We sell home flight and racing simulators and want a six-axis motion platform for customers to set up themselves. We carry the warranty and pay for failed drive parts.

1. Volume: 300 platforms a year.
2. Payload: 150 kg, being rider, seat, wheel and pedals.
3. Travel in all, one axis at a time from mid-position: heave 100 mm, surge and sway 150 mm, roll and pitch 12°, yaw 20°.
4. At mid-height with full payload: heave at 0.4 m/s, and 0.3 g upward.
5. Supply: 24 V DC, 2,160 W at rating, from a control cabinet bought separately.
6. The floor frame must stand within 1.7 × 1.7 m, on floors up to 10 mm out of level.
7. Complete platform under 110 kg without seat and controls. No item that the customer carries may exceed 30 kg.
8. Seats bolt on with M8, in two rows 300 mm apart, at 376, 404 or 432 mm across. Wheel bases and pedal sets take M6 screws to the hole charts that we supply.
9. Loads: 200 N down on the wheel mount; 400 N on the pedals, forward and 20° downward.
10. If power fails, the rider must come down unaided, no faster than 100 mm/s.
11. Sessions last two hours, in dry living rooms.
12. A motor must be exchangeable at home with hand tools, with the cockpit left standing.
13. Works cost: aim for €2,400 without the cabinet.

The maker should be a general metalwork firm with milling, turning, welding, sheet and tube work and its own paint line, and with regular suppliers of castings, extrusions, mouldings, plating, electronics and standard drive parts.

## Design

**What the six drives must carry**

1. **Load per drive.** I allow 24 kg for the cockpit and 4 kg for the rods. With 150 kg on board, 178 kg × 9.81 / 6 = 290 N vertically per drive. For uneven poses and acceleration I take 700 N in one rod as an estimate, to be tested.

**Cranks on the floor, not cylinders in the legs**

2. **Crank and push rod.** Six electric cylinders would need about 0.37 m/s each for the heave speed. They would need guided, sealed tubes, and motors and leads would move with them. I put the motors on the floor and let cranks push plain rods. No lead flexes, and the price aim favours it.

3. **Three modules.** A one-piece base with six drives would weigh about 70 kg, against the 30 kg limit. Three modules of 780 × 250 mm, at 120°, weigh about 21 kg each. Bolted links join them into a frame 1,490 mm wide.

4. **Rods in pairs.** Each module has two drives facing opposite ways. The lower rod joints stand 504 mm apart and the upper ones 38 mm, so the lean of the rods controls sway, surge and yaw. The rods are 598 mm between balls. The lower joints lie within 2 mm of the module's middle rail, so they hardly tip the module sideways.

**From 3,000 rpm to a slow crank**

5. **Ball screw, no gearbox.** A worm gear could hold the rider up after a power failure. A low-cost planetary gearbox with 0.5° of play would give 0.9 mm at the cockpit (0.0087 rad × 99 mm). A rolled 16 × 5 screw on a 50 mm crank arm gives 2π × 50 × cos 14.35° / 5 = 61:1 and can be back-driven.

6. **Torque.** At mid-height the cockpit rises 99 mm per radian of crank, so holding takes 290 N × 0.099 m = 29 N m. A 300 W brushed motor gives 0.95 × 61 × 0.9 = 52 N m rated and 104 N m peak. At the bottom and top it gives 40 and 49 N m, against 25 and 19 N m needed.

7. **Speed and acceleration.** At 3,000 rpm the crank turns at 295°/s, or 5.15 rad/s × 0.099 m = 0.5 m/s of heave. The rotor's inertia dominates: 4.3 kg cm² × 61² = 1.6 kg m² at the crank, against 0.29 for the load. The upward acceleration is (104 − 29) / (1.6 × 0.9 + 0.29) × 0.099 = 4.3 m/s², about 0.4 g.

8. **Fixed motor, swinging screw.** The screw housing must pivot as the crank turns. If the 4.3 kg motor swung with it, its lead would flex. A telescopic double universal joint, rated at 8 N m and 4,000 rpm, takes up the angle instead.

9. **A closed force path.** One welded bracket of 6 mm plate carries both housing and crank in four flange bearings. The screw force stays inside it, and the base sees little more than the rod load. Hub and housing stand 1 mm off each cheek, so welded widths need no shims. Two opposed angular-contact bearings hold the screw. Two flanged bearings carry the nut block, with 2.36 kN static capacity each against 1.08 kN at motor peak.

**Coming down without power**

10. **No brakes.** The cabinet shorts the motors when power fails, and the cranks sink onto polyurethane buffers. One 12 mm bar per drive serves both ends: the short arms meet its buffer going up and the tails going down, at 36.5°. Working travel is 36° each way.

11. **Joint angle.** With all cranks hard on their buffers, the rod ends tilt 25.5° at most. I buy high-misalignment ends good for 30° and stand them off crank and arm on coned spacers.

**Frame from stock tube**

12. **Base.** The rails are 20 × 20 × 2 mm tube. The middle rail carries both rod loads and is pierced by 11.4 mm holes. At the worst rod load its net section sees about 285 MPa, counting nothing for the sleeves welded into the holes. S235 would yield, so this rail is S355.

13. **Cockpit.** A welded Y of 60 × 30 × 2 mm tube has three raised arms. If both rods of a front arm reach 700 N, the beam root sees 1,300 N × 463 mm / 3,436 mm³ = 175 MPa, a factor of only 1.3 in S235. The worst pose can put more in one rod, 1,740 N × 48 / 91 = 920 N if at mid-height, so the thicker walls must be sized for that pose. Spine, rails and uprights bolt on. The front seat bar is tube because the side rails support it near its ends; the rear one overhangs and is solid S355.

**Making 300 a year**

- Frame tubes: sawn, mitred and jig drilled, then welded and powder coated. They need no dedicated forming tools.
- Plates, wheel deck, pedal channel and clamps: laser cut, and folded or rolled where needed.
- Cranks: S355 plates welded to a turned hub. The bearing seats are bored in line after welding and the hub is reamed, so weld distortion does not reach the bearings.
- Screw housings, covers and nut blocks: 6061, milled or turned. Castings would still need their seats machined.
- Crank shafts: stainless 303, so as not to short the field of the sensor magnet in the end.
- Sensor caps: 1,800 a year, moulded in PA6-GF30.
- Bought: motors, screws, joint shafts, bearings, rod ends, feet, buffers and plugs.

**Leads**

- Each motor has a 2 × 2.5 mm² lead, and each crank sensor a 3 × 0.08 mm² lead. Both end in keyed sockets under the bracket.

**Assembly and repair**

1. Weld and coat the frames; fit the feet.
2. Glue on the buffer, then bolt down the bracket and add sockets and flange bearings.
3. Lower in the crank, push its shaft through and lock it; add the sensor.
4. Lower in the finished screw unit and fit its four pins.
5. Slide on the joint shaft, lay the motor in its rubber-lined saddles and strap it down.
6. At the customer's: set down the modules, bring in the links from outside, bolt them and level the feet.
7. Prop up the Y-frame, bolt on six rods, then add the covers and the rest of the cockpit.

To change a motor, take off the module's cover, then undo four strap nuts and one set screw. Take off the socket plate and free the lead from its socket, which is too wide for the lead's grommet. Draw the motor back 15 mm and lift it.

**Check against the brief**

The model that follows doesn't yet show what I ask for below: screw-terminal sockets, rails clear of the rods, thicker walls and covers. These four hold up its release, as does the monitor that I ask of the cabinet; the model lacks that too.

| Need | Verdict |
|---|---|
| 1 Volume | Met by the processes chosen |
| 2 Payload | Met when level and centred, at every height; see the first weak spot |
| 3 Travel | Met: heave 115 mm, surge and sway 200 mm, roll 14°, pitch 13°, yaw 27°; more from other heights |
| 4 Speed, acceleration | Met by calculation: 0.5 m/s, 0.4 g |
| 5 Supply | Met: 6 × 15 A × 24 V = 2,160 W |
| 6 Floor | Met: 1,495 mm wide over the feet, which rise 16 mm with 10 mm of thread left |
| 7 Mass | 95 kg by estimate, heaviest item about 21 kg; to be weighed again with covers and thicker walls |
| 8 Interfaces | Seat met; wheel and pedal holes to be checked against the charts |
| 9 Control loads | 46 MPa in the cockpit rails as they stand, about 45 MPa in the spine; to be checked again once the rails have moved |
| 10 Power failure | To be tested; estimate 50 mm/s when level and centred, with 600 N in each screw. At 1,740 N a crank sinks 1,740 / 600 = 2.9 times as fast: the rider's speed from such poses must be worked out, and the controller must bar any that give over 100 mm/s |
| 11 Two-hour sessions | Motor temperature to be tested with the covers on. The life of brushes, screws, joint shafts and rod ends, which your warranty covers, isn't shown: to be worked out from session loads and tested |
| 12 Motor exchange | To be tested; missed if the socket is soldered to the lead, so it must have screw terminals |
| 13 Cost | Not costed, which must be done before release; stock tube, brushed motors, and no gearboxes or brakes serve it |

Weak spots, open until what I ask for each is done:

- The worst combined pose puts an estimated 1,740 N in one screw, against 1,074 N at motor rating. It can be passed through, not held: the drive's overload guard would trip and let the cockpit sink. The controller must leave such a pose before that; the time allowed is to be worked out.
- Without power, an off-centre cockpit may settle up to 180 mm to one side. A front rod may then brush its cockpit rail with about 315 N. That could crush a hand, so the rails must stay 100 mm clear of the rods in every pose, the gap that ISO 13854 gives for a hand. Their new place, off the seat holes, is to be worked out, and with it the front seat bar, which they then no longer hold near its ends.
- The controller must limit sway to 100 mm each way and hold back some combined moves, or a front rod could wedge against the rail.
- The buffers take a sinking cockpit or a stall, not a run at full speed. A control fault could so throw the rider: the cabinet must have a monitor, apart from the controller, that brakes any crank nearing its buffer too fast. Each drive then has (1.6 + 0.29) × 5.15² / 2 = 25 J to lose; going down at peak torque, that takes 25 / (2 × 40 − 25) = 0.45 rad, or 26° of the 36°, to be tested.
- At the worst rod load the middle rail has a factor of only 1.2 against yield, and the Y-frame's welded roots have 1.3 with only 700 N in each rod. Their fatigue life is to be tested. A break would drop the rider, so both need thicker walls, for at least 1.5 in the worst pose.
- Screws and cranks have no covers. Children can reach in, so each module must get one, closed round the moving rods but removable with them in place; covers and thicker walls must stay within 110 − 95 = 15 kg.

design.py (build123d, millimetres) builds the pieces and their assembly, and ends with product, the parts list, where each made piece names the folder of its shop programs. Its other words: bodies: what moves as one, the first standing still; joins: how the copies of a body hold; joints: a tree, each at 0 in the pose drawn; loops: pins that close a linkage; cables: drawn only; order: each copy with the way it comes from, and how far; show: about six seconds of the product at work; carries: the load of its use; yearly: how many are made in a year; spec: the ratings, loads, sizes and flows of such a product; drives: what moves each axis; tools: tool points with their payload. Part 1 of 3:

FILE: design.py
"""Six-axis crank-and-rod motion platform: three twin drive modules, six push rods and a tubular cockpit."""
import math
from collections import defaultdict, namedtuple

from build123d import *


def sin(angle):
    return math.sin(math.radians(angle))


def cos(angle):
    return math.cos(math.radians(angle))


def tan(angle):
    return math.tan(math.radians(angle))


UP, DOWN = (Align.CENTER, Align.CENTER, Align.MIN), (Align.CENTER, Align.CENTER, Align.MAX)

# ---------------------------------------------------------------- stock
TUBE = 20
WALL, TUBE_R = 2, 3
BEAM_W, BEAM_H = 60, 30
SHEET, THIN, PLATE, THICK = 3, 2, 5, 6
HOLE_M5, HOLE_M6, HOLE_M8, HOLE_M10 = 5.5, 6.6, 8.5, 10.2
VENT = 3
WELD_PLAY = 0.2  # of a round piece in the hole that it is welded into
PLUG_HEAD, PLUG_DEPTH = 2, 5

# ---------------------------------------------------------------- base
MODULE_L, MODULE_W, MODULE_R = 780, 250, 510
MODULE_TURNS = (-30, 90, 210)
BASE_TOP = 84
BASE_MID, BASE_UNDER = BASE_TOP - TUBE / 2, BASE_TOP - TUBE
RAIL_V, END_U = (MODULE_W - TUBE) / 2, (MODULE_L - TUBE) / 2
LANE = 61
COVER_SCREWS, RIVET_NUT_D, RIVET_NUT_HEAD = (-325, 0, 325), 9, 0.5
LINK_SIDE_BOLT, LINK_TOP_BOLT, LINK_RELIEF = 35, 66, 4
LINK_LEG_W, LINK_SLANT = 206, 30  # the angle's flange reaches behind both link rails; its corners and its gussets are cut back to pass the module's legs
LINK_RAILS = (646, 543)
LEG_D, LEG_L, LEG_THREAD = 16, 42, 28  # M10 for the foot
GUSSET_L = 26
FOOT_D, FOOT_H = 32, 48
BEARER_W, BEARER_U, BEARER_BOLT = 30, (-170, -75), 18
BEARER_L = RAIL_V - TUBE

# ---------------------------------------------------------------- drive: u along the lane, w across it toward the middle rail
CRANK_U, CRANK_Z = -173, 130
PIVOT_U, PIVOT_Z = -87, 158
SHORT_ARM, SHORT_ARM_W, NUT_EYE_D = 50, 30, 36
ARM_HOLES, LONG_ARM_W = (72, 90, 108), 24
CRANK_RANGE = 36  # each way: 115 mm of heave, 15 degrees of roll, 17 of pitch and 33 of yaw
SIDE_CRANKS, SIDE_RESERVE = ((2, 3, 5), (1, 4, 6)), 0.3  # the cranks that push to the right and to the left; each three keep this share of the upward travel that the others have left
BUFFER_TOUCH, BUFFER_FULL = 36.5, 40  # the crank meets its buffer, and has squeezed it with the worst share of the rider's weight
STOP_D, STOP_ANGLE, BUFFER_D, BUFFER_L, BUFFER_MOUTH = 12, 5, 22, 74, 9  # one bar for both ends: the short arms meet its buffer going up and the tails going down
STOP_R = (SHORT_ARM_W + BUFFER_D) / 2 / cos(BUFFER_TOUCH + STOP_ANGLE)
TAIL_L, TAIL_W = 30, 18
TAIL_ANGLE = STOP_ANGLE - BUFFER_TOUCH - math.degrees(math.asin((TAIL_W + BUFFER_D) / 2 / STOP_R))
CRANK_IN = 27
CRANK_OUT = CRANK_IN + THICK
HUB_D, HUB_SPIGOT, SHAFT_D = 25, 18, 12
RIB_L, RIB_W = 48, 32
ROD_PIN = (-79, 47)
ROD_PLATE_R = 12
FLAT_DEPTH, SHAFT_FLAT_L, SET_SCREW_ANGLE = 0.5, 12, 150
KEY, KEY_L, KEY_SEAT, KEYWAY = 3, 10, 1.8, 1.4  # DIN 6885 A on a 10 mm shaft
MAGNET_D, MAGNET_H, MAGNET_SEAT = 6, 4, 3  # it stands proud toward the sensor, and the shaft is stainless so as not to short its field

CHEEK_W, BRACKET_FRONT, BRACKET_REAR = 45, -187, -55
CHEEK_OUTLINE = [(BRACKET_FRONT, 112, 10), (-197, 130, 20), (-184, 167, 10), (-162, 165, 10), (-142, 153, 12), (-124, 150, 6), (-119, 168, 6), (PIVOT_U, 181, 24), (BRACKET_REAR, 168, 6)]
CHEEK_HOLES, CHEEK_HOLE_Z, CHEEK_HOLE_D = (-130, -85), 109, 8
CHEEK_NOTCHES, NOTCH_L, NOTCH_W = (113, 123), 13, 5
CHEEK_SLOT, CHEEK_SLOT_Z = (-163, -77), 92
CHEEK_IN = CHEEK_W - THICK
PIVOT_HOLE, PIVOT_GAP = 15, 1  # hub and housing stand this far off each cheek, wherever the bearings' set screws lock them
PIVOT_IN = CHEEK_IN - PIVOT_GAP
TIE_Z, TIE_H, TIE_BOLT = 118, 20, 30
SOCKET_PLATE_W, SOCKET_PLATE_Z = 78, (42, 128)
POWER_SOCKET, SENSOR_SOCKET, GROMMET = (-21, 58, 21), (4, 66, 12), (27, 58, 11)  # w, z and diameter

FLANGE_PITCH, FLANGE_W, FLANGE_EAR_R, FLANGE_T, FLANGE_BOSS, FLANGE_H, FLANGE_HOLE = 48, 38, 7.5, 5.5, 33, 11.5, 7  # KFL001
INSERT_OD, INSERT_FROM, INSERT_TO, INSERT_SCREW = 17, 1.5, 16.5, 14
PIVOT_END = CHEEK_W + INSERT_TO

SCREW_D, SCREW_LEAD, SCREW_THREAD, SCREW_TIP = 16, 5, (20, 165), 177  # along the screw from the housing pivot
TIP_D, TIP_GROOVE = 10, (9.6, 1.2, 2)  # diameter, width and distance from the tip
SCREW_SLOPE = math.degrees(math.atan2(CRANK_Z + SHORT_ARM - PIVOT_Z, PIVOT_U - CRANK_U))
NUT_AT = math.hypot(CRANK_Z + SHORT_ARM - PIVOT_Z, PIVOT_U - CRANK_U)
NUT_D, NUT_L, NUT_FLANGE, NUT_FLANGE_T, NUT_PCD = 28, 42, 48, 10, 38  # DIN 69051 nut, 16 x 5
NUT_BOLTS = (0, 45, 135, 180, 225, 315)
BLOCK_W, BLOCK_H, BLOCK_L, BLOCK_FRONT, BLOCK_CHAMFER = 50, 40, 40, 19, 9
BLOCK_THREAD, BLOCK_DRILL, BLOCK_BOSS_D, BOSS_LEAD_IN = 11.3, 12.6, 17, 0.8
PIN_FLOAT = 0.5  # the pins seat on their shoulders and slide in their bearings: this much play each way takes up the welded widths
BLOCK_BOSS = CRANK_IN - PIN_FLOAT
NUT_BEARING, NUT_BEARING_FLANGE = (12, 28, 8), (30.5, 2)  # F6001, 2.36 kN static against 1.08 kN at the motor's peak
NUT_BEARING_SEAT, SEAT_LEAD_IN = NUT_BEARING[1] - 0.01, 0.5  # 28 M7, with retaining compound
NUT_PIN_END = CRANK_IN + NUT_BEARING[2] + PIN_FLOAT
PIN_THREAD, PIN_PITCH, PIN_RELIEF, PIN_HEAD_D, PIN_HEAD_H, PIN_KEY, PIN_KEY_DEPTH = 8, 1.25, 2, 15, 6, 5, 3.5
NUT_PIN_SEAT, NUT_PIN_THREAD_L = 2.5, 9.5
HOUSING_PIN_SEAT, HOUSING_PIN_THREAD_L = 8.5, 14.5
HOUSING_W, HOUSING_H, HOUSING_L, HOUSING_TOP_W, HOUSING_EAR_H, HOUSING_R = 2 * PIVOT_IN, 52, 22, 34, 22, 8
SCREW_BEARING = (12, 28, 8)  # 7001
HOUSING_SEAT, HOUSING_THROAT = -7, 22
COVER_D, COVER_T, COVER_BORE, COVER_PCD = 52, 5, 20, 42
COVER_GAP = 0.5  # stays open under the flange, so that the spigot clamps the outer rings
COVER_SPIGOT = HOUSING_L / 2 + COVER_GAP - HOUSING_SEAT - 2 * SCREW_BEARING[2]
SCREW_SPACER_L, LOCK_NUT_L, LOCK_THREAD = 6, 8, (-22, -9)

CARDAN_D, CARDAN_BORE, YOKE_L, YOKE_GAP, YOKE_SEAT, YOKE_SCREW = 18, 10, 25, 10, 11, 18
EAR_W, EAR_IN, CROSS_PIN = 7.6, 5.5, 4.5
SPLINE_HUB, SPLINE_AF, SPLINE_L, SLEEVE_L = 33, 10, 45, 70  # hexagon spline
CROSS_AHEAD, CROSS_S = 28, -47  # the lower cross from the nose, the upper from the housing pivot

MOTOR_U, MOTOR_Z, MOTOR_TILT, MOTOR_D = 85, 103, 3.5, 80  # nose up; the sizes below run back from the nose
NOSE_L, NOSE_CORE, FINS, FIN_W, NOSE_BEVEL = 43, 70, 36, 3, 7
CAN_FROM, CAN_TO, CAN_WALL, SHIELD_END, MOTOR_END = 49, 235, 3, 243, 260
REAR_COVER, REAR_COVER_TURN, REAR_BLOCK = 46, 80, (8, 12, 8)
LEAD_R, LEAD_ANGLE, LEAD_SLEEVE, LEAD_OUT = 29, 35, 9, 32
NOSE_BORE, NOSE_WALL, NOSE_SPIGOT = 62, 12, 6  # the finned nose is the motor's end bell, with the brush gear in it
MOTOR_BEARING, MOTOR_BEARINGS_AT = (10, 26, 8), (NOSE_WALL, 240)  # 6000
STACK_D, STACK_FROM, STACK_TO, SLOTS, END_TURNS = 48, 80, 190, 12, 18
TOOTH_W, TOOTH_TIP, SLOT_ROOT, SLOT_MOUTH, SLOT_LINER = 3, 1.5, 13, 2, 0.2  # half-closed slots between parallel teeth, each with 16 wires of 1.32 mm
COMMUTATOR_D, COMMUTATOR_FROM, COMMUTATOR_TO, BRUSH = 28, 20, 44, (8, 14)
BRUSH_AT, BRUSH_END = (COMMUTATOR_FROM + COMMUTATOR_TO) / 2, NOSE_BORE / 2 - 3

CLAMPS, CLAMP_W, CLAMP_ARC, CLAMP_GAP, CLAMP_EDGE, CLAMP_HOLE = (56, 121), 20, 80, 4, 9, 5
CLAMP_BOLTS = (LANE - RAIL_V, LANE)
LINER_T, LINER_W, LINER_LIP, LINER_SQUEEZE, LINER_ARC = 3, 26, 2, 0.4, 76
CLAMP_R, CLAMP_EAR = MOTOR_D / 2 + LINER_T, CLAMP_GAP / 2 + THIN
CLAMP_FLAT = ((CLAMP_R + 2 * THIN) * cos(CLAMP_ARC) - CLAMP_EAR - THIN) / sin(CLAMP_ARC)
POST_TOP = -CLAMP_EAR - 5.2  # under an ISO 4032 M6 nut
POST_D, POST_WALL, POST_SLEEVES, POST_HOLE = 10, 1.5, (28, 24), 11.4  # sleeves that stand proud of the rails and lean with the motor, to seat its clamp bolts
POST_U = [MOTOR_U + back / cos(MOTOR_TILT) - (MOTOR_Z - BASE_MID) * tan(MOTOR_TILT) for back in CLAMPS]

CAP_BORE, CAP_WALL, CAP_H, CAP_DRAFT, CAP_EAR_D, CAP_EAR_H, CAP_NOTCH = 33.4, 1.6, 23, 1, 17, 3, (6, 15.5)
LIMITER_D, LIMITER_HEAD_D, LIMITER_HEAD_H = 8, 10, 1.5
BOARD_D, BOARD_T, BOARD_Z, BOARD_FLAT, BOARD_SCREW, BOARD_HOLE = 28, 1.6, 15, 12.5, 10, 2.4
SENSOR_LEAD, MOTOR_LEAD, CLIP_EYE = 3.2, 7, 3

# ---------------------------------------------------------------- rods
ROD_D, ROD_WALL, ROD_TUBE_L = 16, 2, 486
STUD_COLLAR, STUD_PLUG, STUD_L, STUD_RUNOUT = 3, 15, 29, 2.5  # the thread runs out, with no relief groove
EYE_D, EYE_W, SHANK_L, SHANK_THREAD = 30, 8.5, 43, 23  # M10 female shank to ISO 12240-4
BALL_D, BALL_W, BALL_NECK, ROD_TILT = 22, 21, 13, 30  # a wide, necked ball; all six cranks hard on their buffers, either way, tilt it 25.5 degrees at most
LOWER_SPACER, UPPER_SPACER = 10.5, 17.5  # the rods stand off crank and arm far enough to clear them at that tilt
SPACER_D, SPACER_CONE, SPACER_SPIGOT = 18, 4, 14
LOWER_BALL_W = CRANK_OUT + PLATE + LOWER_SPACER + BALL_W / 2

# ---------------------------------------------------------------- cockpit: x to the rear
Y_Z = 478
SPINE_Z = Y_Z + BEAM_H
FLOOR_Z = SPINE_Z + BEAM_H / 2
HEAD_R, HEAD_KNEE, HEAD_TOP, STRUT_LEAN = 455, 688, 746, 19
ELBOW_R = HEAD_R - (HEAD_KNEE - Y_Z) * tan(STRUT_LEAN)
BALL_Z, BALL_U, HEAD_HOLE_Z, BUSH_D, BUSH_THREAD = 728, 19, 706, 15, 28  # threaded bushes
BALL_R = HEAD_R + BEAM_H / 2 + UPPER_SPACER + BALL_W / 2
Y_FRONT, Y_BRANCH = -97, BEAM_W / 2 / sin(60)
SPINE_KNEE, SPINE_END, RAMP_SLOPE, SPINE_BOLT = -437, 237, 45, 20
SEAT_BARS, SEAT_BAR_HOLES, REAR_BAR_L = (-84, 216), (188, 202, 216), 480
SEAT_TAB_W, SEAT_TAB_TOP, SEAT_TAB_HOLE, SEAT_TAB_HOLE_D = 28, 546, 508, 12
SIDE_Y, RAIL_H, RAIL_END = 258, 30, 97
RAIL_BOLT_X = -SIDE_Y * tan(30)
PITCH, RAIL_FIRST_HOLE, RAIL_HOLES = 32, -506, 9
CROSSBAR_X = RAIL_FIRST_HOLE + 3 * PITCH
CROSSBAR_TAB_W, CROSSBAR_TAB_Z, CROSSBAR_TAB_HOLE = 25, (495, 575), 563
UPRIGHT_X, UPRIGHT_W, UPRIGHT_FOOT, UPRIGHT_FIRST_HOLE, UPRIGHT_HOLES = -565, 40, 455, 471, 15
UPRIGHT_REAR = UPRIGHT_X + UPRIGHT_W / 2
RAIL_FRONT = UPRIGHT_REAR + SHEET
RAIL_BOLT_Z, BRACE_BOLT_Z = UPRIGHT_FIRST_HOLE + 2 * PITCH, UPRIGHT_FIRST_HOLE + 8 * PITCH
SHIFTER_BOLTS = (UPRIGHT_FIRST_HOLE + 9 * PITCH, UPRIGHT_FIRST_HOLE + 11 * PITCH)
BRACE_Z, BRACE_SLOPE, TAB_EDGE = 701, 45, 12
SHIFTER_FRONT = UPRIGHT_REAR + THICK
SHIFTER_Z, SHIFTER_END, FINGERS, FINGER_L = 791, -316, (-398, -328), 128
DECK_L, DECK_W, DECK_TOP, DECK_H, DECK_BOLT, DECK_BOLT_Z = 176, 238, 1023, 30, 44, 1006
DECK_HOLE_D = 6.5
DECK_HOLES = [(-72, 70), (-41, 70), (-20, 90), (-9, 71), (10, 89), (23, 70), (2, 41), (-45, 36), (55, 71), (54, 42), (72, 41)]
DECK_SLOTS, DECK_SLOT_Y, DECK_SLOT, DECK_MIDDLE_SLOT = (-64, 22), 96, (22, 11), (69, 12)
DECK_TAB_L, DECK_TAB_H, SHOULDER_SLOPE = 114, 28, 28
SHOULDER_RUN = SIDE_Y - DECK_W / 2 - SHEET
SHOULDER_Z = DECK_BOLT_Z - SHOULDER_RUN * tan(SHOULDER_SLOPE)
PEDAL_AT, PEDAL_TILT = (-797, 449), 12.5  # the sizes below run along the plate from its middle window
PEDAL_FRONT, PEDAL_REAR, PEDAL_W, PEDAL_CORNERS = -177, 183, 392, (5, 40)
WINDOW_D, WINDOW_PITCH, WINDOW_Y, WINDOWS = 50, 70, 91, 5
PEDAL_HOLES = [(-167, 110), (-167, 126), (-145, 138), (-121, 149), (-78, 127), (-41, 154), (35, 109), (69, 127), (102, 146), (108, 115), (147, 148), (148, 137), (157, 117)]
PEDAL_SLOTS, PEDAL_SLOT_L, PEDAL_SLOT_Y = (-116, 79), 104, 188
CHANNEL_IN, CHANNEL_H, CHANNEL_END, CHANNEL_CORNER, CHANNEL_HOLES = 60.6, 29, 228, 5, (80, 116, 216)
PEDAL_BEAM_FROM = 52
PEDAL_BEAM_DROP = 2 * SHEET + BEAM_H / 2
_beam_x, _beam_z = PEDAL_AT[0] - PEDAL_BEAM_DROP * sin(PEDAL_TILT), PEDAL_AT[1] - PEDAL_BEAM_DROP * cos(PEDAL_TILT)
PEDAL_BEAM_TO = (_beam_z - SPINE_Z + (SPINE_KNEE - _beam_x) * tan(RAMP_SLOPE)) / (sin(PEDAL_TILT) + cos(PEDAL_TILT) * tan(RAMP_SLOPE))
RAMP_L = (SPINE_KNEE - _beam_x - PEDAL_BEAM_TO * cos(PEDAL_TILT)) / cos(RAMP_SLOPE)


# ================================================================ tube pieces
# A tube lies along X from 0 to its length, w wide in Y and h high in Z. Its ends lean in Z by start and end, its start in Y by mitre.
Tube = namedtuple("Tube", "w h length start end holes mitre", defaults=(0, 0, (), 0))
Bore = namedtuple("Bore", "at along d depth")


def across_y(xs, d, w=TUBE):
    return [Bore((x, w / 2, 0), (0, -1, 0), d, w) for x in xs]


def across_z(xs, d, h=TUBE, y=0):
    return [Bore((x, y, h / 2), (0, 0, -1), d, h) for x in xs]


def one_wall(xs, d, h=TUBE):
    return [Bore((x, 0, -h / 2), (0, 0, 1), d, WALL + 1) for x in xs]


def bolt_pairs(xs):
    return across_z(xs, HOLE_M8, BEAM_H, SPINE_BOLT) + across_z(xs, HOLE_M8, BEAM_H, -SPINE_BOLT)


def both(values):
    return [side * v for v in values for side in (-1, 1)]


def tube(t):
    over = max(t.w, t.h)
    with BuildPart() as part:
        with BuildSketch(Plane.YZ.offset(-over)):
            RectangleRounded(t.w, t.h, TUBE_R)
            RectangleRounded(t.w - 2 * WALL, t.h - 2 * WALL, TUBE_R - WALL, mode=Mode.SUBTRACT)
        extrude(amount=t.length + 2 * over)
        split(bisect_by=Plane((0, 0, 0), z_dir=(1, -tan(t.mitre), -tan(t.start))), keep=Keep.TOP)
        split(bisect_by=Plane((t.length, 0, 0), z_dir=(1, 0, -tan(t.end))), keep=Keep.BOTTOM)
        for bore in t.holes:
            with Locations(Plane(bore.at, z_dir=-Vector(bore.along))):
                Hole(bore.d / 2, bore.depth)
    return part.part


def link_length(distance):
    """A link rail this far from the centre runs between the two link angles."""
    return 2 * (distance * cos(30) - MODULE_L / 2 - SHEET) / sin(30)


ELBOW_CUT, KNEE_CUT = (90 - STRUT_LEAN) / 2, STRUT_LEAN / 2
FOOT_CUT, SHOULDER_CUT = (RAMP_SLOPE + PEDAL_TILT) / 2, (90 - SHOULDER_SLOPE) / 2
MIDDLE_L = MODULE_L - 2 * TUBE
FRONT_BAR_L = 2 * (SIDE_Y + TAB_EDGE)
CROSSBAR_L = 2 * SIDE_Y - TUBE - 2 * SHEET

SIDE_RAIL = Tube(TUBE, TUBE, 2 * END_U, 45, -45, across_y([END_U + u for u in POST_U], POST_HOLE) + one_wall([END_U + u for u in COVER_SCREWS], RIVET_NUT_D))
END_RAIL = Tube(TUBE, TUBE, 2 * RAIL_V, 45, -45, across_y([RAIL_V + v for v in both([LINK_TOP_BOLT])], HOLE_M6) + across_z([RAIL_V + v for v in both([LINK_SIDE_BOLT])], HOLE_M8))
MIDDLE_RAIL = Tube(TUBE, TUBE, MIDDLE_L, holes=across_y([MIDDLE_L / 2 + u for u in both(POST_U)], POST_HOLE))
LEG_GUSSET = Tube(TUBE, TUBE, GUSSET_L, LINK_SLANT)
OUTER_LINK, INNER_LINK = (Tube(TUBE, TUBE, link_length(r), 60, -60, [Bore((link_length(r) / 2, -TUBE / 2, 0), (0, 1, 0), VENT, WALL + 1)]) for r in LINK_RAILS)
REAR_BEAM = Tube(BEAM_W, BEAM_H, ELBOW_R - Y_FRONT, 0, -ELBOW_CUT, bolt_pairs([x - Y_FRONT for x in SEAT_BARS]))
LEFT_BEAM, RIGHT_BEAM = (Tube(BEAM_W, BEAM_H, ELBOW_R - Y_BRANCH, 0, -ELBOW_CUT, across_z([SIDE_Y / sin(60) - Y_BRANCH], HOLE_M8, BEAM_H), mitre) for mitre in (-30, 30))
ARM_STRUT = Tube(BEAM_W, BEAM_H, (HEAD_KNEE - Y_Z) / cos(STRUT_LEAN), ELBOW_CUT, -KNEE_CUT)
ARM_HEAD = Tube(BEAM_W, BEAM_H, HEAD_TOP - SHEET - HEAD_KNEE, KNEE_CUT, 0, [bore for y in both([BALL_U]) for bore in across_z([BALL_Z - HEAD_KNEE], BUSH_D, BEAM_H, y)] + across_z([HEAD_HOLE_Z - HEAD_KNEE], HOLE_M8, BEAM_H))
SPINE = Tube(BEAM_W, BEAM_H, SPINE_END - SPINE_KNEE, -RAMP_SLOPE / 2, 0, bolt_pairs([x - SPINE_KNEE for x in (CROSSBAR_X, *SEAT_BARS)]))
RAMP = Tube(BEAM_W, BEAM_H, RAMP_L, FOOT_CUT, RAMP_SLOPE / 2)
PEDAL_BEAM = Tube(BEAM_W, BEAM_H, PEDAL_BEAM_TO - PEDAL_BEAM_FROM, 0, -FOOT_CUT, across_y([s - PEDAL_BEAM_FROM for s in CHANNEL_HOLES], HOLE_M8, BEAM_W))
FRONT_SEAT_BAR = Tube(TUBE, TUBE, FRONT_BAR_L, holes=across_z([FRONT_BAR_L / 2 + y for y in both([SPINE_BOLT, *SEAT_BAR_HOLES, SIDE_Y])], HOLE_M8))
REAR_BAR_HOLES = across_z([REAR_BAR_L / 2 + y for y in both([SPINE_BOLT, *SEAT_BAR_HOLES])], HOLE_M8)
CROSSBAR = Tube(TUBE, RAIL_H, CROSSBAR_L, holes=across_z([CROSSBAR_L / 2 + y for y in both([SPINE_BOLT])], HOLE_M8, RAIL_H))
COCKPIT_RAIL = Tube(TUBE, RAIL_H, RAIL_END - PLUG_HEAD - RAIL_FRONT, holes=across_y([RAIL_FIRST_HOLE + k * PITCH - RAIL_FRONT for k in range(RAIL_HOLES)], HOLE_M8) + across_z([RAIL_BOLT_X - RAIL_FRONT, SEAT_BARS[0] - RAIL_FRONT], HOLE_M8, RAIL_H))
BRACE_L = (BRACE_Z - FLOOR_Z) / sin(BRACE_SLOPE)
BRACE = Tube(TUBE, TUBE, BRACE_L, -BRACE_SLOPE, 90 - BRACE_SLOPE, one_wall([BRACE_L / 2], VENT))
UPRIGHT = Tube(UPRIGHT_W, TUBE, SHOULDER_Z - UPRIGHT_FOOT - PLUG_HEAD, 0, -SHOULDER_CUT, across_y([UPRIGHT_FIRST_HOLE + k * PITCH - UPRIGHT_FOOT - PLUG_HEAD for k in range(UPRIGHT_HOLES)], HOLE_M8, UPRIGHT_W))
SHOULDER = Tube(UPRIGHT_W, TUBE, SHOULDER_RUN / cos(SHOULDER_SLOPE), SHOULDER_CUT, -SHOULDER_SLOPE)
SHIFTER_ARM = Tube(TUBE, TUBE, SHIFTER_END - PLUG_HEAD - SHIFTER_FRONT)
SHIFTER_FINGER = Tube(TUBE, TUBE, FINGER_L)


def make_side_rail():
    return tube(SIDE_RAIL)


def make_end_rail():
    return tube(END_RAIL)


def make_middle_rail():
    return tube(MIDDLE_RAIL)


def make_leg_gusset():
    return tube(LEG_GUSSET)


def make_outer_link():
    return tube(OUTER_LINK)


def make_inner_link():
    return tube(INNER_LINK)


def make_rear_beam():
    return tube(REAR_BEAM)


def make_left_beam():
    return tube(LEFT_BEAM)


def make_right_beam():
    return tube(RIGHT_BEAM)


def make_arm_strut():
    return tube(ARM_STRUT)


def make_arm_head():
    return tube(ARM_HEAD)


def make_spine():
    return tube(SPINE)


def make_ramp():
    return tube(RAMP)


def make_pedal_beam():
    return tube(PEDAL_BEAM)


def make_front_seat_bar():
    return tube(FRONT_SEAT_BAR)


def make_rear_seat_bar():
    # Solid, since it carries the seat on two overhangs
    with BuildPart() as part:
        with BuildSketch(Plane.YZ):
            Rectangle(TUBE, TUBE)
        extrude(amount=REAR_BAR_L)
        with Locations(*[bore.at for bore in REAR_BAR_HOLES]):
            Hole(HOLE_M8 / 2, TUBE)
    return part.part


def make_crossbar():
    return tube(CROSSBAR)


def make_cockpit_rail():
    return tube(COCKPIT_RAIL)


def make_brace():
    return tube(BRACE)


def make_upright():
    return tube(UPRIGHT)


def make_shoulder():
    return tube(SHOULDER)


def make_shifter_arm():
    return tube(SHIFTER_ARM)


def make_shifter_finger():
    return tube(SHIFTER_FINGER)


def make_rod_tube():
    with BuildPart() as part:
        with BuildSketch():
            Circle(ROD_D / 2)
            Circle(ROD_D / 2 - ROD_WALL, mode=Mode.SUBTRACT)
        extrude(amount=ROD_TUBE_L / 2, both=True)
        with Locations(Plane.YZ.offset(ROD_D / 2)):
            Hole(VENT / 2, ROD_WALL + 1)
    return part.part


def crush_sleeve(length):
    with BuildPart() as part:
        with BuildSketch():
            Circle(POST_D / 2)
            Circle(POST_D / 2 - POST_WALL, mode=Mode.SUBTRACT)
        extrude(amount=length)
    return part.part


def make_crush_sleeve_10x24():
    return crush_sleeve(POST_SLEEVES[1])


def make_crush_sleeve_10x28():
    return crush_sleeve(POST_SLEEVES[0])


def make_stop_bar():
    with BuildPart() as part:
        Cylinder(STOP_D / 2, 2 * CHEEK_W)
    return part.part


# ================================================================ flat pieces: outline in X and Z, thickness about Y = 0
def rounded_polygon(corners):
    """A face through (x, y, radius) corners."""
    with BuildSketch() as face:
        with BuildLine():
            Polyline(*[c[:2] for c in corners], close=True)
        make_face()
        for x, y, radius in corners:
            if radius:
                fillet(face.vertices().sort_by_distance((x, y, 0))[0], radius)
    return face.sketch


def make_bearer():
    with BuildPart() as part:
        with BuildSketch(Plane.XZ):
            with Locations((LANE - TUBE / 2 - BEARER_L / 2, 0)):
                Rectangle(BEARER_L, BEARER_W)
            with GridLocations(2 * BEARER_BOLT, 0, 2, 1):
                Circle(6 / 2, mode=Mode.SUBTRACT)
        extrude(amount=THICK / 2, both=True)
    return part.part


CRANK_FLANGE_HOLES = [(CRANK_U, CRANK_Z + d) for d in both([FLANGE_PITCH / 2])]
PIVOT_FLANGE_HOLES = [(PIVOT_U + d, PIVOT_Z) for d in both([FLANGE_PITCH / 2])]
STOP_AT = (CRANK_U + STOP_R * cos(STOP_ANGLE), CRANK_Z + STOP_R * sin(STOP_ANGLE))
BEARER_HOLES = [(u, w) for u in BEARER_U for w in both([BEARER_BOLT])]


def make_bracket_cheek():
    outline = rounded_polygon([(BRACKET_REAR, BASE_TOP, 0), (BRACKET_FRONT, BASE_TOP, 0), *CHEEK_OUTLINE][::-1])
    with BuildPart() as part:
        with BuildSketch(Plane.XZ):
            add(outline)
            with Locations((CRANK_U, CRANK_Z), (PIVOT_U, PIVOT_Z)):
                Circle(PIVOT_HOLE / 2, mode=Mode.SUBTRACT)
            with Locations(*CRANK_FLANGE_HOLES, *PIVOT_FLANGE_HOLES):
                Circle(6 / 2, mode=Mode.SUBTRACT)
            with Locations(STOP_AT):
                Circle((STOP_D + WELD_PLAY) / 2, mode=Mode.SUBTRACT)
            with Locations(*[(u, CHEEK_HOLE_Z) for u in CHEEK_HOLES]):
                Circle(CHEEK_HOLE_D / 2, mode=Mode.SUBTRACT)
            with Locations(*[(BRACKET_REAR, z) for z in CHEEK_NOTCHES]):
                SlotOverall(2 * NOTCH_L, NOTCH_W, mode=Mode.SUBTRACT)
            with Locations((sum(CHEEK_SLOT) / 2, CHEEK_SLOT_Z)):
                SlotOverall(CHEEK_SLOT[1] - CHEEK_SLOT[0], NOTCH_W, mode=Mode.SUBTRACT)
        extrude(amount=THICK / 2, both=True)
    return part.part


def make_bracket_floor():
    with BuildPart() as part:
        with BuildSketch(Plane.XZ):
            with Locations(((BRACKET_FRONT + BRACKET_REAR) / 2, 0)):
                Rectangle(BRACKET_REAR - BRACKET_FRONT, 2 * CHEEK_IN)
            with Locations(*BEARER_HOLES):
                Circle(HOLE_M6 / 2, mode=Mode.SUBTRACT)
        extrude(amount=THICK / 2, both=True)
    return part.part


def make_bracket_tie():
    with BuildPart() as part:
        with BuildSketch(Plane.XZ):
            Rectangle(2 * CHEEK_IN, TIE_H)
            with GridLocations(2 * TIE_BOLT, 0, 2, 1):
                Circle(6 / 2, mode=Mode.SUBTRACT)
        extrude(amount=THICK / 2, both=True)
    return part.part


def make_socket_plate():
    low, high = SOCKET_PLATE_Z
    with BuildPart() as part:
        with BuildSketch(Plane.XZ):
            with Locations((0, (low + high) / 2)):
                RectangleRounded(SOCKET_PLATE_W, high - low, 4)
            with Locations((-TIE_BOLT, TIE_Z), (TIE_BOLT, TIE_Z)):
                Circle(HOLE_M6 / 2, mode=Mode.SUBTRACT)
            for w, z, d in (POWER_SOCKET, SENSOR_SOCKET, GROMMET):
                with Locations((w, z)):
                    Circle(d / 2 + 0.15, mode=Mode.SUBTRACT)
        extrude(amount=THIN / 2, both=True)
    return part.part


def crank_plate(long_arm):
    """A short arm to the nut and a tail for the lower stop; the inner plate also has the long arm to the rod."""
    with BuildPart() as part:
        with BuildSketch(Plane.XZ) as outline:
            SlotCenterPoint((0, SHORT_ARM / 2), (0, SHORT_ARM), SHORT_ARM_W)
            SlotCenterPoint((TAIL_L / 2 * cos(TAIL_ANGLE), TAIL_L / 2 * sin(TAIL_ANGLE)), (0, 0), TAIL_W)
            with Locations((0, SHORT_ARM)):
                Circle(NUT_EYE_D / 2)
                Circle(NUT_BEARING_SEAT / 2, mode=Mode.SUBTRACT)
            if long_arm:
                SlotCenterPoint((-ARM_HOLES[-1] / 2, 0), (-ARM_HOLES[-1], 0), LONG_ARM_W)
                fillet(outline.vertices().sort_by_distance((-SHORT_ARM_W / 2, LONG_ARM_W / 2, 0))[0], 8)
                with Locations(*[(-r, 0) for r in ARM_HOLES]):
                    Circle(HOLE_M8 / 2, mode=Mode.SUBTRACT)
            Circle((HUB_SPIGOT + WELD_PLAY) / 2, mode=Mode.SUBTRACT)
        extrude(amount=THICK / 2, both=True)
        chamfer(part.edges().filter_by(GeomType.CIRCLE).filter_by(lambda e: abs(e.radius - NUT_BEARING_SEAT / 2) < 0.001), SEAT_LEAD_IN)
    return part.part


def make_crank_lever():
    return crank_plate(True)


def make_crank_arm():
    return crank_plate(False)


def make_crank_rib():
    land = 4
    with BuildPart() as part:
        with BuildSketch(Plane.XZ):
            Polygon((land, 0), (RIB_L, 0), (RIB_L, land), (land, RIB_W), (0, RIB_W), (0, land), align=None)
        extrude(amount=PLATE / 2, both=True)
    return part.part


def make_rod_plate():
    feet = [(-ARM_HOLES[-1], 0), (-ARM_HOLES[0], 0)]
    with BuildPart() as part:
        with BuildSketch(Plane.XZ):
            Polygon(*feet, ROD_PIN, align=None)
            offset(amount=ROD_PLATE_R)
            with Locations(*feet):
                Circle(HOLE_M8 / 2, mode=Mode.SUBTRACT)
            with Locations(ROD_PIN):
                Circle((SPACER_SPIGOT + WELD_PLAY) / 2, mode=Mode.SUBTRACT)
        extrude(amount=PLATE / 2, both=True)
    return part.part


def make_arm_cap():
    with BuildPart() as part:
        with BuildSketch(Plane.XZ):
            RectangleRounded(BEAM_W, BEAM_H, TUBE_R)
        extrude(amount=SHEET / 2, both=True)
    return part.part


def tab(width, low, high, holes, thickness=SHEET):
    """An upright strip from low to high, with bolt holes at these heights."""
    with BuildPart() as part:
        with BuildSketch(Plane.XZ):
            with Locations((0, (low + high) / 2)):
                RectangleRounded(width, high - low, 2)
            with Locations(*[(0, z) for z in holes]):
                Circle(HOLE_M8 / 2, mode=Mode.SUBTRACT)
        extrude(amount=thickness / 2, both=True)
    return part.part


def make_rail_tab():
    return tab(TUBE, FLOOR_Z - RAIL_H - RAIL_BOLT_Z, TAB_EDGE, [0])


def make_brace_tab():
    return tab(TUBE, BRACE_Z - TUBE - BRACE_BOLT_Z, TAB_EDGE, [0])


def make_shifter_tab():
    holes = [z - SHIFTER_Z for z in SHIFTER_BOLTS]
    return tab(TUBE, holes[0] - TAB_EDGE, holes[1] + TAB_EDGE, holes, THICK)


def make_crossbar_tab():
    return tab(CROSSBAR_TAB_W, CROSSBAR_TAB_Z[0] - SPINE_Z, CROSSBAR_TAB_Z[1] - SPINE_Z, [0, CROSSBAR_TAB_HOLE - SPINE_Z])


def make_seat_tab():
    with BuildPart() as part:
        with BuildSketch(Plane.XZ):
            Rectangle(SEAT_TAB_W, SEAT_TAB_TOP - SEAT_TAB_HOLE, align=(Align.CENTER, Align.MIN))
            Circle(SEAT_TAB_W / 2)
            Circle(SEAT_TAB_HOLE_D / 2, mode=Mode.SUBTRACT)
        extrude(amount=SHEET / 2, both=True)
    return part.part


def make_deck_tab():
    with BuildPart() as part:
        with BuildSketch(Plane.XZ):
            SlotOverall(DECK_TAB_L, DECK_TAB_H)
            with GridLocations(2 * DECK_BOLT, 0, 2, 1):
                Circle(HOLE_M8 / 2, mode=Mode.SUBTRACT)
        extrude(amount=SHEET / 2, both=True)
    return part.part


def make_pedal_plate():
    front, rear = PEDAL_CORNERS
    half = PEDAL_W / 2
    outline = rounded_polygon([(PEDAL_FRONT, -half, front), (PEDAL_REAR, -half, rear), (PEDAL_REAR, half, rear), (PEDAL_FRONT, half, front)])
    with BuildPart() as part:
        with BuildSketch(Plane.XZ):
            add(outline)
            with GridLocations(WINDOW_PITCH, 2 * WINDOW_Y, WINDOWS, 2):
                Circle(WINDOW_D / 2, mode=Mode.SUBTRACT)
            with Locations(*[(s, side * y) for s, y in PEDAL_HOLES for side in (-1, 1)]):
                Circle(DECK_HOLE_D / 2, mode=Mode.SUBTRACT)
            with Locations(*[(s, y) for s in PEDAL_SLOTS for y in both([PEDAL_SLOT_Y])]):
                SlotOverall(PEDAL_SLOT_L, DECK_HOLE_D, mode=Mode.SUBTRACT)
        extrude(amount=SHEET / 2, both=True)
    return part.part


# ================================================================ bent pieces
def channel_section(width, height, t):
    """A U that stands on y = 0, bent at an inside radius of one thickness."""
    half = width / 2
    return rounded_polygon([(-half, height, 0), (-half, 0, 2 * t), (half, 0, 2 * t), (half, height, 0), (half - t, height, 0), (half - t, t, t), (t - half, t, t), (t - half, height, 0)])


def make_link_angle():
    """X points away from the module's end rail and Z up from that rail's underside."""
    section = rounded_polygon([(-TUBE, -SHEET, 0), (SHEET, -SHEET, 2 * SHEET), (SHEET, TUBE, 0), (0, TUBE, 0), (0, 0, SHEET), (-TUBE, 0, 0)])
    wing = (MODULE_W - LINK_LEG_W) / 2 - LINK_RELIEF
    with BuildPart() as part:
        with BuildSketch(Plane.XZ):
            add(section)
        extrude(amount=LINK_LEG_W / 2, both=True)
        for side in (-1, 1):
            split(bisect_by=Plane((-TUBE / 2, side * LINK_LEG_W / 2, 0), z_dir=(sin(LINK_SLANT), -side * cos(LINK_SLANT), 0)), keep=Keep.TOP)
        with BuildSketch(Plane.YZ):
            with Locations((0, TUBE)):
                Rectangle(MODULE_W, TUBE - SHEET - 1, align=(Align.CENTER, Align.MAX))
            with Locations(*[(y, TUBE / 2) for y in both([(MODULE_W - wing) / 2])]):
                Rectangle(wing, TUBE)
        extrude(amount=SHEET)
        with Locations(*[Plane((SHEET, y, TUBE / 2), z_dir=(1, 0, 0)) for y in both([LINK_SIDE_BOLT])]):
            Hole(HOLE_M8 / 2, SHEET)
        with Locations(*[(-TUBE / 2, y, 0) for y in both([LINK_TOP_BOLT])]):
            Hole(HOLE_M6 / 2, SHEET)
    return part.part


def make_pedal_channel():
    """Its web lies under z = 0 and its cheeks hang down."""
    section = channel_section(CHANNEL_IN + 2 * SHEET, CHANNEL_H, SHEET)
    with BuildPart() as part:
        with BuildSketch(Plane((PEDAL_FRONT, 0, 0), x_dir=(0, -1, 0), z_dir=(1, 0, 0))):
            add(section)
        extrude(amount=CHANNEL_END - PEDAL_FRONT)
        fillet(part.edges().filter_by(Axis.Y).group_by(Axis.Z)[0], CHANNEL_CORNER)
        with BuildSketch(Plane.XZ):
            with Locations(*[(s, SHEET - PEDAL_BEAM_DROP) for s in CHANNEL_HOLES]):
                Circle(HOLE_M8 / 2)
        extrude(amount=BEAM_W, both=True, mode=Mode.SUBTRACT)
    return part.part


DECK_RELIEF, DECK_SLIT = 1, 0.5


def deck_holes():
    """The wheel-mounting pattern in the deck's top."""
    with BuildSketch() as holes:
        with Locations(*[(x, side * y) for x, y in DECK_HOLES for side in (-1, 1)]):
            Circle(DECK_HOLE_D / 2)
        with Locations(*[(x, y) for x in DECK_SLOTS for y in both([DECK_SLOT_Y])]):
            SlotOverall(*DECK_SLOT, rotation=90)
        with Locations((DECK_MIDDLE_SLOT[0], 0)):
            SlotOverall(DECK_MIDDLE_SLOT[1], DECK_HOLE_D)
    return holes.sketch


def make_wheel_deck():
    """A tray with a slit at each corner, its top at z = 0."""
    short = 2 * SHEET + DECK_RELIEF
    along, across, holes = channel_section(DECK_L, DECK_H, SHEET), channel_section(DECK_W, DECK_H, SHEET), deck_holes()
    with BuildPart() as part:
        with BuildSketch(Plane((0, 0, 0), x_dir=(1, 0, 0), z_dir=(0, 1, 0))):
            add(along)
        extrude(amount=DECK_W / 2 - short, both=True)
        with BuildSketch(Plane((0, 0, 0), x_dir=(0, -1, 0), z_dir=(1, 0, 0))):
            add(across)
        extrude(amount=DECK_L / 2 - short, both=True)
        with Locations((0, 0, -DECK_H)):
            with GridLocations(DECK_L - SHEET, 0, 2, 1):
                Box(SHEET, DECK_W - 2 * (SHEET + DECK_SLIT), DECK_H - short, align=UP)
            with GridLocations(0, DECK_W - SHEET, 1, 2):
                Box(DECK_L - 2 * (SHEET + DECK_SLIT), SHEET, DECK_H - short, align=UP)
        extrude(holes, amount=SHEET, dir=(0, 0, -1), mode=Mode.SUBTRACT)
        with BuildSketch(Plane.XZ):
            with Locations(*[(x, DECK_BOLT_Z - DECK_TOP) for x in both([DECK_BOLT])]):
                Circle(HOLE_M8 / 2)
        extrude(amount=DECK_W / 2, both=True, mode=Mode.SUBTRACT)
    return part.part


def make_motor_clamp():
    """Half of a clamp about the Y axis: an arc below it, a short straight each side, and an ear over each rail."""
    mid, bend = CLAMP_R + THIN / 2, 1.5 * THIN
    leave = Vector(mid * sin(CLAMP_ARC), -mid * cos(CLAMP_ARC))
    turn = leave + Vector(cos(CLAMP_ARC), sin(CLAMP_ARC)) * CLAMP_FLAT
    level = Vector(turn.X + bend * sin(CLAMP_ARC), THIN / 2 - CLAMP_EAR)
    with BuildPart() as part:
        with BuildSketch(Plane.XZ):
            with BuildLine():
                RadiusArc((0, -mid), leave, -mid)
                Line(leave, turn)
                RadiusArc(turn, level, bend)
                Line(level, (CLAMP_BOLTS[1] + CLAMP_EDGE, level.Y))
            trace(line_width=THIN)
            mirror(about=Plane.YZ)
        extrude(amount=CLAMP_W / 2, both=True)
        split(bisect_by=Plane.YZ.offset(CLAMP_BOLTS[0] - CLAMP_EDGE), keep=Keep.TOP)
        with Locations(*[(x, 0, THIN - CLAMP_EAR) for x in CLAMP_BOLTS]):
            Hole(HOLE_M6 / 2, THIN)
        Cylinder(CLAMP_HOLE / 2, CLAMP_R + THIN, align=DOWN, mode=Mode.SUBTRACT)
    return part.part


# ================================================================ turned pieces: (radius, z) about the Z axis
def turned(profile):
    with BuildPart() as part:
        with BuildSketch(Plane.XZ):
            with BuildLine():
                Polyline(*profile, close=True)
            make_face()
        revolve(axis=Axis.Z)
    return part.part


def ring(bore, outside, length, edge=0.3):
    a, b = bore / 2, outside / 2
    return [(a + edge, 0), (b - edge, 0), (b, edge), (b, length - edge), (b - edge, length), (a + edge, length), (a, length - edge), (a, edge)]


SCREW_SPACER_BORE, SCREW_SPACER_D, SPACER_EDGE = 12.1, 16, 0.3


def make_screw_spacer():
    return turned(ring(SCREW_SPACER_BORE, SCREW_SPACER_D, SCREW_SPACER_L, SPACER_EDGE))


def stand_off(length, spigot, depth):
    """From the nose that seats a rod end's ball to the spigot's end; the shoulder bears at z = 0."""
    r, s = SPACER_D / 2, spigot / 2
    return [(BALL_NECK / 2, length), (r, length - SPACER_CONE), (r, 0), (s, 0), (s, 0.5 - depth), (s - 0.5, -depth)]


LOWER_STAND_OFF, UPPER_STAND_OFF = stand_off(LOWER_SPACER, SPACER_SPIGOT, PLATE), stand_off(UPPER_SPACER, BUSH_D - WELD_PLAY, BEAM_H)


def make_lower_rod_spacer():
    r = HOLE_M10 / 2
    return turned([(r, LOWER_SPACER - SPACER_EDGE), (r + SPACER_EDGE, LOWER_SPACER), *LOWER_STAND_OFF, (r, -PLATE)])


def make_arm_bush():
    core, end = 8.5 / 2, UPPER_SPACER - BUSH_THREAD
    return turned([(5, end), (5, UPPER_SPACER - SPACER_EDGE), (5 + SPACER_EDGE, UPPER_SPACER), *UPPER_STAND_OFF, (core, -BEAM_H), (core, end)])


def make_leg():
    r, core = LEG_D / 2, 8.5 / 2
    return turned([(5.5, 0), (r - 0.5, 0), (r, 0.5), (r, LEG_L), (core, LEG_L), (core, LEG_THREAD), (5, LEG_THREAD), (5, 0.5)])


def stud_outside():
    """From the threaded tip to the plug; the collar sits on the tube's end at z = 0."""
    plug, top = ROD_D / 2 - ROD_WALL - 0.1, STUD_COLLAR + STUD_L
    return [(4, top), (5, top - 1), (5, STUD_COLLAR), (ROD_D / 2, STUD_COLLAR), (ROD_D / 2, 0), (plug, 0), (plug, 1 - STUD_PLUG), (plug - 1, -STUD_PLUG)]


def make_rod_stud():
    outside = stud_outside()
    return turned([(0, outside[0][1]), *outside, (0, outside[-1][1])])


def hub_outside():
    r, s = HUB_D / 2, HUB_SPIGOT / 2
    half = [(s - 1, PIVOT_IN), (s, PIVOT_IN - 1), (s, CRANK_IN), (r, CRANK_IN)]
    return half + [(x, -z) for x, z in half[::-1]]


def make_crank_hub():
    r = SHAFT_D / 2
    blank = turned([(r, PIVOT_IN - 0.5), (r + 0.5, PIVOT_IN), *hub_outside(), (r + 0.5, -PIVOT_IN), (r, 0.5 - PIVOT_IN)])
    with BuildPart() as part:
        add(blank)
        with Locations(Plane.YZ.offset(HUB_D / 2)):
            Hole(6 / 2, HUB_D / 2)
    return part.part


SHAFT_FIT = SHAFT_D - 0.02
Pin = namedtuple("Pin", "head journal length thread")
NUT_PIN = Pin(PIN_HEAD_D, NUT_BEARING[0] - 0.02, NUT_PIN_END - BLOCK_BOSS + NUT_PIN_SEAT, NUT_PIN_THREAD_L)
HOUSING_PIN = Pin(PIN_HEAD_D, SHAFT_FIT, PIVOT_END + PIN_FLOAT - PIVOT_IN + HOUSING_PIN_SEAT, HOUSING_PIN_THREAD_L)
PIN_PILOT, PIN_PILOT_DEPTH, PIN_NECK = 5.1, 4.5, 6.3


def pin_outside(p):
    """From the threaded tip to the head's top; the head bears at z = 0."""
    t, j, h, tip, neck = PIN_THREAD / 2, p.journal / 2, p.head / 2, -p.length - p.thread, PIN_NECK / 2
    return [(t - 0.8, tip), (t, tip + 0.8), (t, -p.length - PIN_RELIEF), (neck, -p.length - PIN_RELIEF), (neck, -p.length), (j - 0.4, -p.length), (j, 0.4 - p.length), (j, 0), (h, 0), (h, PIN_HEAD_H - 0.8), (h - 0.8, PIN_HEAD_H)]


def shaft_outside():
    """From the magnet's end to the head's top; the head bears at z = 0."""
    r, tip = SHAFT_FIT / 2, -2 * PIVOT_END
    return [(r - 0.8, tip), (r, tip + 0.8), *pin_outside(HOUSING_PIN)[-4:]]


def socket_headed(outside):
    pilot, floor = PIN_PILOT / 2, PIN_HEAD_H - PIN_PILOT_DEPTH
    blank = turned([(0, outside[0][1]), *outside, (pilot, PIN_HEAD_H), (pilot, floor), (0, floor - pilot / tan(70))])
    with BuildPart() as part:
        add(blank)
        with BuildSketch(Plane.XY.offset(PIN_HEAD_H)):
            RegularPolygon(PIN_KEY / 2, 6, major_radius=False)
        extrude(amount=-PIN_KEY_DEPTH, mode=Mode.SUBTRACT)
    return part.part


def make_nut_pin():
    return socket_headed(pin_outside(NUT_PIN))


def make_housing_pin():
    return socket_headed(pin_outside(HOUSING_PIN))


MAGNET_POCKET = MAGNET_D + 0.1


def make_crank_shaft():
    blank = socket_headed(shaft_outside())
    with BuildPart() as part:
        add(blank)
        with Locations((0, 0, -2 * PIVOT_END)):
            Hole(MAGNET_POCKET / 2, MAGNET_SEAT)
        with Locations((SHAFT_D / 2 - FLAT_DEPTH, 0, -PIVOT_END)):
            Box(2, SHAFT_D, SHAFT_FLAT_L, align=(Align.MIN, Align.CENTER, Align.CENTER), mode=Mode.SUBTRACT)
    return part.part


COVER_HOLES = [(COVER_PCD / 2 * cos(a), COVER_PCD / 2 * sin(a)) for a in (45, 135, 225, 315)]


def cover_outside():
    """From the spigot to the outer face; the flange's underside is at z = 0."""
    s, r = SCREW_BEARING[1] / 2 - 0.03, COVER_D / 2
    return [(s - 0.4, -COVER_SPIGOT), (s, 0.4 - COVER_SPIGOT), (s, 0), (r, 0), (r, COVER_T - 0.5), (r - 0.5, COVER_T)]


def make_housing_cover():
    blank = turned([(COVER_BORE / 2, -COVER_SPIGOT), *cover_outside(), (COVER_BORE / 2, COVER_T)])
    with BuildPart() as part:
        add(blank)
        with Locations(*[(x, y, COVER_T) for x, y in COVER_HOLES]):
            Hole(HOLE_M5 / 2, COVER_T)
    return part.part


# ================================================================ milled pieces: Z along the screw, X across the lane, Y up
def tapped_hole(d, core, thread, drill):
    """A blind tapped hole that goes down from z = 0."""
    return turned([(0, 0), (d / 2, 0), (d / 2, -thread), (core / 2, -thread), (core / 2, -drill), (0, -drill - core / 2 / tan(70))])

def housing_outline():
    w, h, top, ear = HOUSING_W / 2, HOUSING_H / 2, HOUSING_TOP_W / 2, HOUSING_EAR_H / 2
    half = [(w, -ear, 3), (w, ear, 3), (top, h, HOUSING_R), (-top, h, HOUSING_R)]
    return rounded_polygon(half + [(-x, -y, r) for x, y, r in half])


def make_screw_housing():
    outline = housing_outline()
    top, seat = HOUSING_L / 2, SCREW_BEARING[1] / 2
    bore = turned([(0, -top), (HOUSING_THROAT / 2, -top), (HOUSING_THROAT / 2, HOUSING_SEAT), (seat, HOUSING_SEAT), (seat, top - 0.5), (seat + 0.5, top), (0, top)])
    with BuildPart() as part:
        extrude(outline, amount=top, both=True)
        add(bore, mode=Mode.SUBTRACT)
        with Locations(*[(x, y, top) for x, y in COVER_HOLES]):
            Hole(HOLE_M5 / 2, HOUSING_L)
        with Locations(*[Plane((side * HOUSING_W / 2, 0, 0), z_dir=(side, 0, 0)) for side in (-1, 1)]):
            CounterBoreHole(PIN_THREAD / 2, SHAFT_D / 2, HOUSING_PIN_SEAT, HOUSING_W / 2)
    return part.part


NUT_HOLES = [(NUT_PCD / 2 * cos(a), NUT_PCD / 2 * sin(a)) for a in NUT_BOLTS]


def block_outline(width=BLOCK_W):
    w, h, c = width / 2, BLOCK_H / 2, BLOCK_CHAMFER + (width - BLOCK_W) / 2
    return rounded_polygon([(-w, -h, 0), (w, -h, 0), (w, h - c, 0), (w - c, h, 0), (c - w, h, 0), (-w, h - c, 0)])


def make_nut_block():
    outline, thread = block_outline(), tapped_hole(5, 4.2, BLOCK_THREAD, BLOCK_DRILL)
    r, rear = NUT_D / 2, BLOCK_FRONT - BLOCK_L
    bore = turned([(0, rear), (r, rear), (r, BLOCK_FRONT - 0.5), (r + 0.5, BLOCK_FRONT), (0, BLOCK_FRONT)])
    with BuildPart() as part:
        with BuildSketch(Plane.XY.offset(rear)):
            add(outline)
        extrude(amount=BLOCK_L)
        Cylinder(BLOCK_BOSS_D / 2, 2 * BLOCK_BOSS, rotation=(0, 90, 0))
        rims = part.edges().filter_by(GeomType.CIRCLE).sort_by(Axis.X)
        chamfer([rims[0], rims[-1]], BOSS_LEAD_IN)
        add(bore, mode=Mode.SUBTRACT)
        with Locations(*[(x, y, BLOCK_FRONT) for x, y in NUT_HOLES]):
            add(thread, mode=Mode.SUBTRACT)
        with Locations(*[Plane((side * BLOCK_BOSS, 0, 0), z_dir=(side, 0, 0)) for side in (-1, 1)]):
            CounterBoreHole(PIN_THREAD / 2, NUT_BEARING[0] / 2, NUT_PIN_SEAT, BLOCK_BOSS)
    return part.part


# ================================================================ crank sensor
BOARD_BOSS_D, BOARD_PILOT = 4.6, 1.7


def cap_blank():
    """The cap's outside: a drum with one ear, which a driver reaches over the next motor."""
    r, lean = CAP_BORE / 2 + CAP_WALL, tan(CAP_DRAFT)
    with BuildPart() as part:
        Cone(r, r - CAP_H * lean, CAP_H, align=UP)
        fillet(part.edges().sort_by(Axis.Z)[-1], 1.5 * CAP_WALL)
        with BuildSketch():
            Rectangle(FLANGE_PITCH / 2, CAP_EAR_D - 4, align=(Align.MIN, Align.CENTER))
        extrude(amount=CAP_EAR_H, taper=CAP_DRAFT)
        with Locations((FLANGE_PITCH / 2, 0)):
            Cone(CAP_EAR_D / 2, CAP_EAR_D / 2 - CAP_EAR_H * lean, CAP_EAR_H, align=UP)
    return part.part


def make_sensor_cap():
    """It sits over the flange bearing's boss at z = 0. The lead leaves by either notch, so one cap serves both hands."""
    r, roof, lean = CAP_BORE / 2, CAP_H - CAP_WALL, tan(CAP_DRAFT)
    blank, boss = cap_blank(), BOARD_Z + BOARD_T
    with BuildPart() as part:
        add(blank)
        with Locations((FLANGE_PITCH / 2, 0)):
            Cylinder(LIMITER_D / 2, 2 * CAP_EAR_H, mode=Mode.SUBTRACT)
        Cone(r, r - roof * lean, roof, align=UP, mode=Mode.SUBTRACT)
        fillet(part.edges().filter_by(GeomType.CIRCLE).filter_by_position(Axis.Z, roof - 0.01, roof + 0.01), CAP_WALL / 2)
        with Locations(*[(x, 0, boss) for x in both([BOARD_SCREW])]):
            Cone(BOARD_BOSS_D / 2, BOARD_BOSS_D / 2 + (roof - boss) * lean, roof - boss, align=UP)
            Cylinder(BOARD_PILOT / 2, roof - boss + 0.6, align=UP, mode=Mode.SUBTRACT)
        with BuildSketch(Plane.XZ):
            Trapezoid(*CAP_NOTCH, 87, align=(Align.CENTER, Align.MIN))
        extrude(amount=CAP_BORE, both=True, mode=Mode.SUBTRACT)
    return part.part


def make_sensor_board():
    with BuildPart() as part:
        with BuildSketch():
            Circle(BOARD_D / 2)
            split(bisect_by=Plane.YZ.offset(BOARD_FLAT), keep=Keep.BOTTOM)
            with GridLocations(0, 2 * BOARD_SCREW, 1, 2):
                Circle(BOARD_HOLE / 2, mode=Mode.SUBTRACT)
        extrude(amount=BOARD_T)
    return part.part


# ================================================================ bought pieces
HEXAGONS = {5: 8, 6: 10, 8: 13, 10: 16}


def shank(d, length):
    tip = min(0.6, 0.12 * d)
    return [(0, -length), (d / 2 - tip, -length), (d / 2, tip - length), (d / 2, 0)]


def socket_screw(d, length, head, key):
    """The head's profile runs from the rim of its bearing face to the rim of its top."""
    height = head[-1][1]
    blank = turned([*shank(d, length), *head, (0, height)])
    with BuildPart() as part:
        add(blank)
        with BuildSketch(Plane.XY.offset(height)):
            RegularPolygon(key / 2, 6, major_radius=False)
        extrude(amount=-0.55 * height, mode=Mode.SUBTRACT)
    return part.part


def make_socket_screw(d, length):
    head, key = {5: (8.5, 4), 6: (10, 5), 8: (13, 6), 10: (16, 8)}[d]
    return socket_screw(d, length, [(head / 2, 0), (head / 2, 0.9 * d), (head / 2 - 0.09 * d, d)], key)


def make_button_screw():
    """M8 x 35, where a rod swings close by the cockpit rail."""
    return socket_screw(8, 35, [(7, 0), (7, 0.7), (6.3, 1.8), (3, 4.4)], 5)


def hexagon(flats, height):
    edge = 0.062 * flats
    crown = turned([(0, 0), (flats / 2, 0), (0.58 * flats, edge), (0.58 * flats, height - edge), (flats / 2, height), (0, height)])
    with BuildPart() as part:
        with BuildSketch():
            RegularPolygon(flats / 2 + 0.001, 6, major_radius=False)
        extrude(amount=height)
        add(crown, mode=Mode.INTERSECT)
    return part.part


def make_hex_bolt(d, length):
    head, stem = hexagon(HEXAGONS[d], {6: 4, 8: 5.3}[d]), turned([*shank(d, length), (0, 0)])
    with BuildPart() as part:
        add([head, stem])
    return part.part


def make_nut(d, height, collar=0):
    flats = HEXAGONS[d]
    blank = hexagon(flats, height)
    with BuildPart() as part:
        add(blank)
        if collar:
            with Locations((0, 0, height)):
                Cone(0.47 * flats, 0.4 * flats, collar, align=UP)
        Hole(d / 2)
    return part.part


def make_set_screw(d, length):
    blank = turned([*shank(d, length), (0, 0)])
    with BuildPart() as part:
        add(blank)
        with BuildSketch():
            RegularPolygon(d / 4, 6, major_radius=False)
        extrude(amount=-0.39 * length, mode=Mode.SUBTRACT)
    return part.part


def make_tapping_screw():
    return turned([(0, -6.5), (0.2, -6.5), (1.1, -4.74), (1.1, 0), (2.1, 0), (2.1, 1.06), (1.4, 1.83), (0, 1.83)])


def make_magnet():
    r = MAGNET_D / 2
    return turned([(0, 0), (r - 0.15, 0), (r, 0.2), (r, MAGNET_H - 0.2), (r - 0.15, MAGNET_H), (0, MAGNET_H)])


def sleeve(bore, outside, low, high):
    return turned([(bore / 2, low), (outside / 2, low), (outside / 2, high), (bore / 2, high)])


def make_inner_ring(bore, outside, width):
    return sleeve(bore, bore + 0.32 * (outside - bore), 0, width)


def make_outer_ring(bore, outside, width):
    return turned(ring(bore + 0.37 * (outside - bore), outside, width))


def make_nut_bearing_ring():
    """The outer ring, with its flange at the top."""
    (bore, outside, width), (flange, t) = NUT_BEARING, NUT_BEARING_FLANGE
    a, b = (bore + 0.37 * (outside - bore)) / 2, outside / 2
    return turned([(a, 0), (b - 0.3, 0), (b, 0.3), (b, width - t), (flange / 2, width - t), (flange / 2, width), (a, width)])
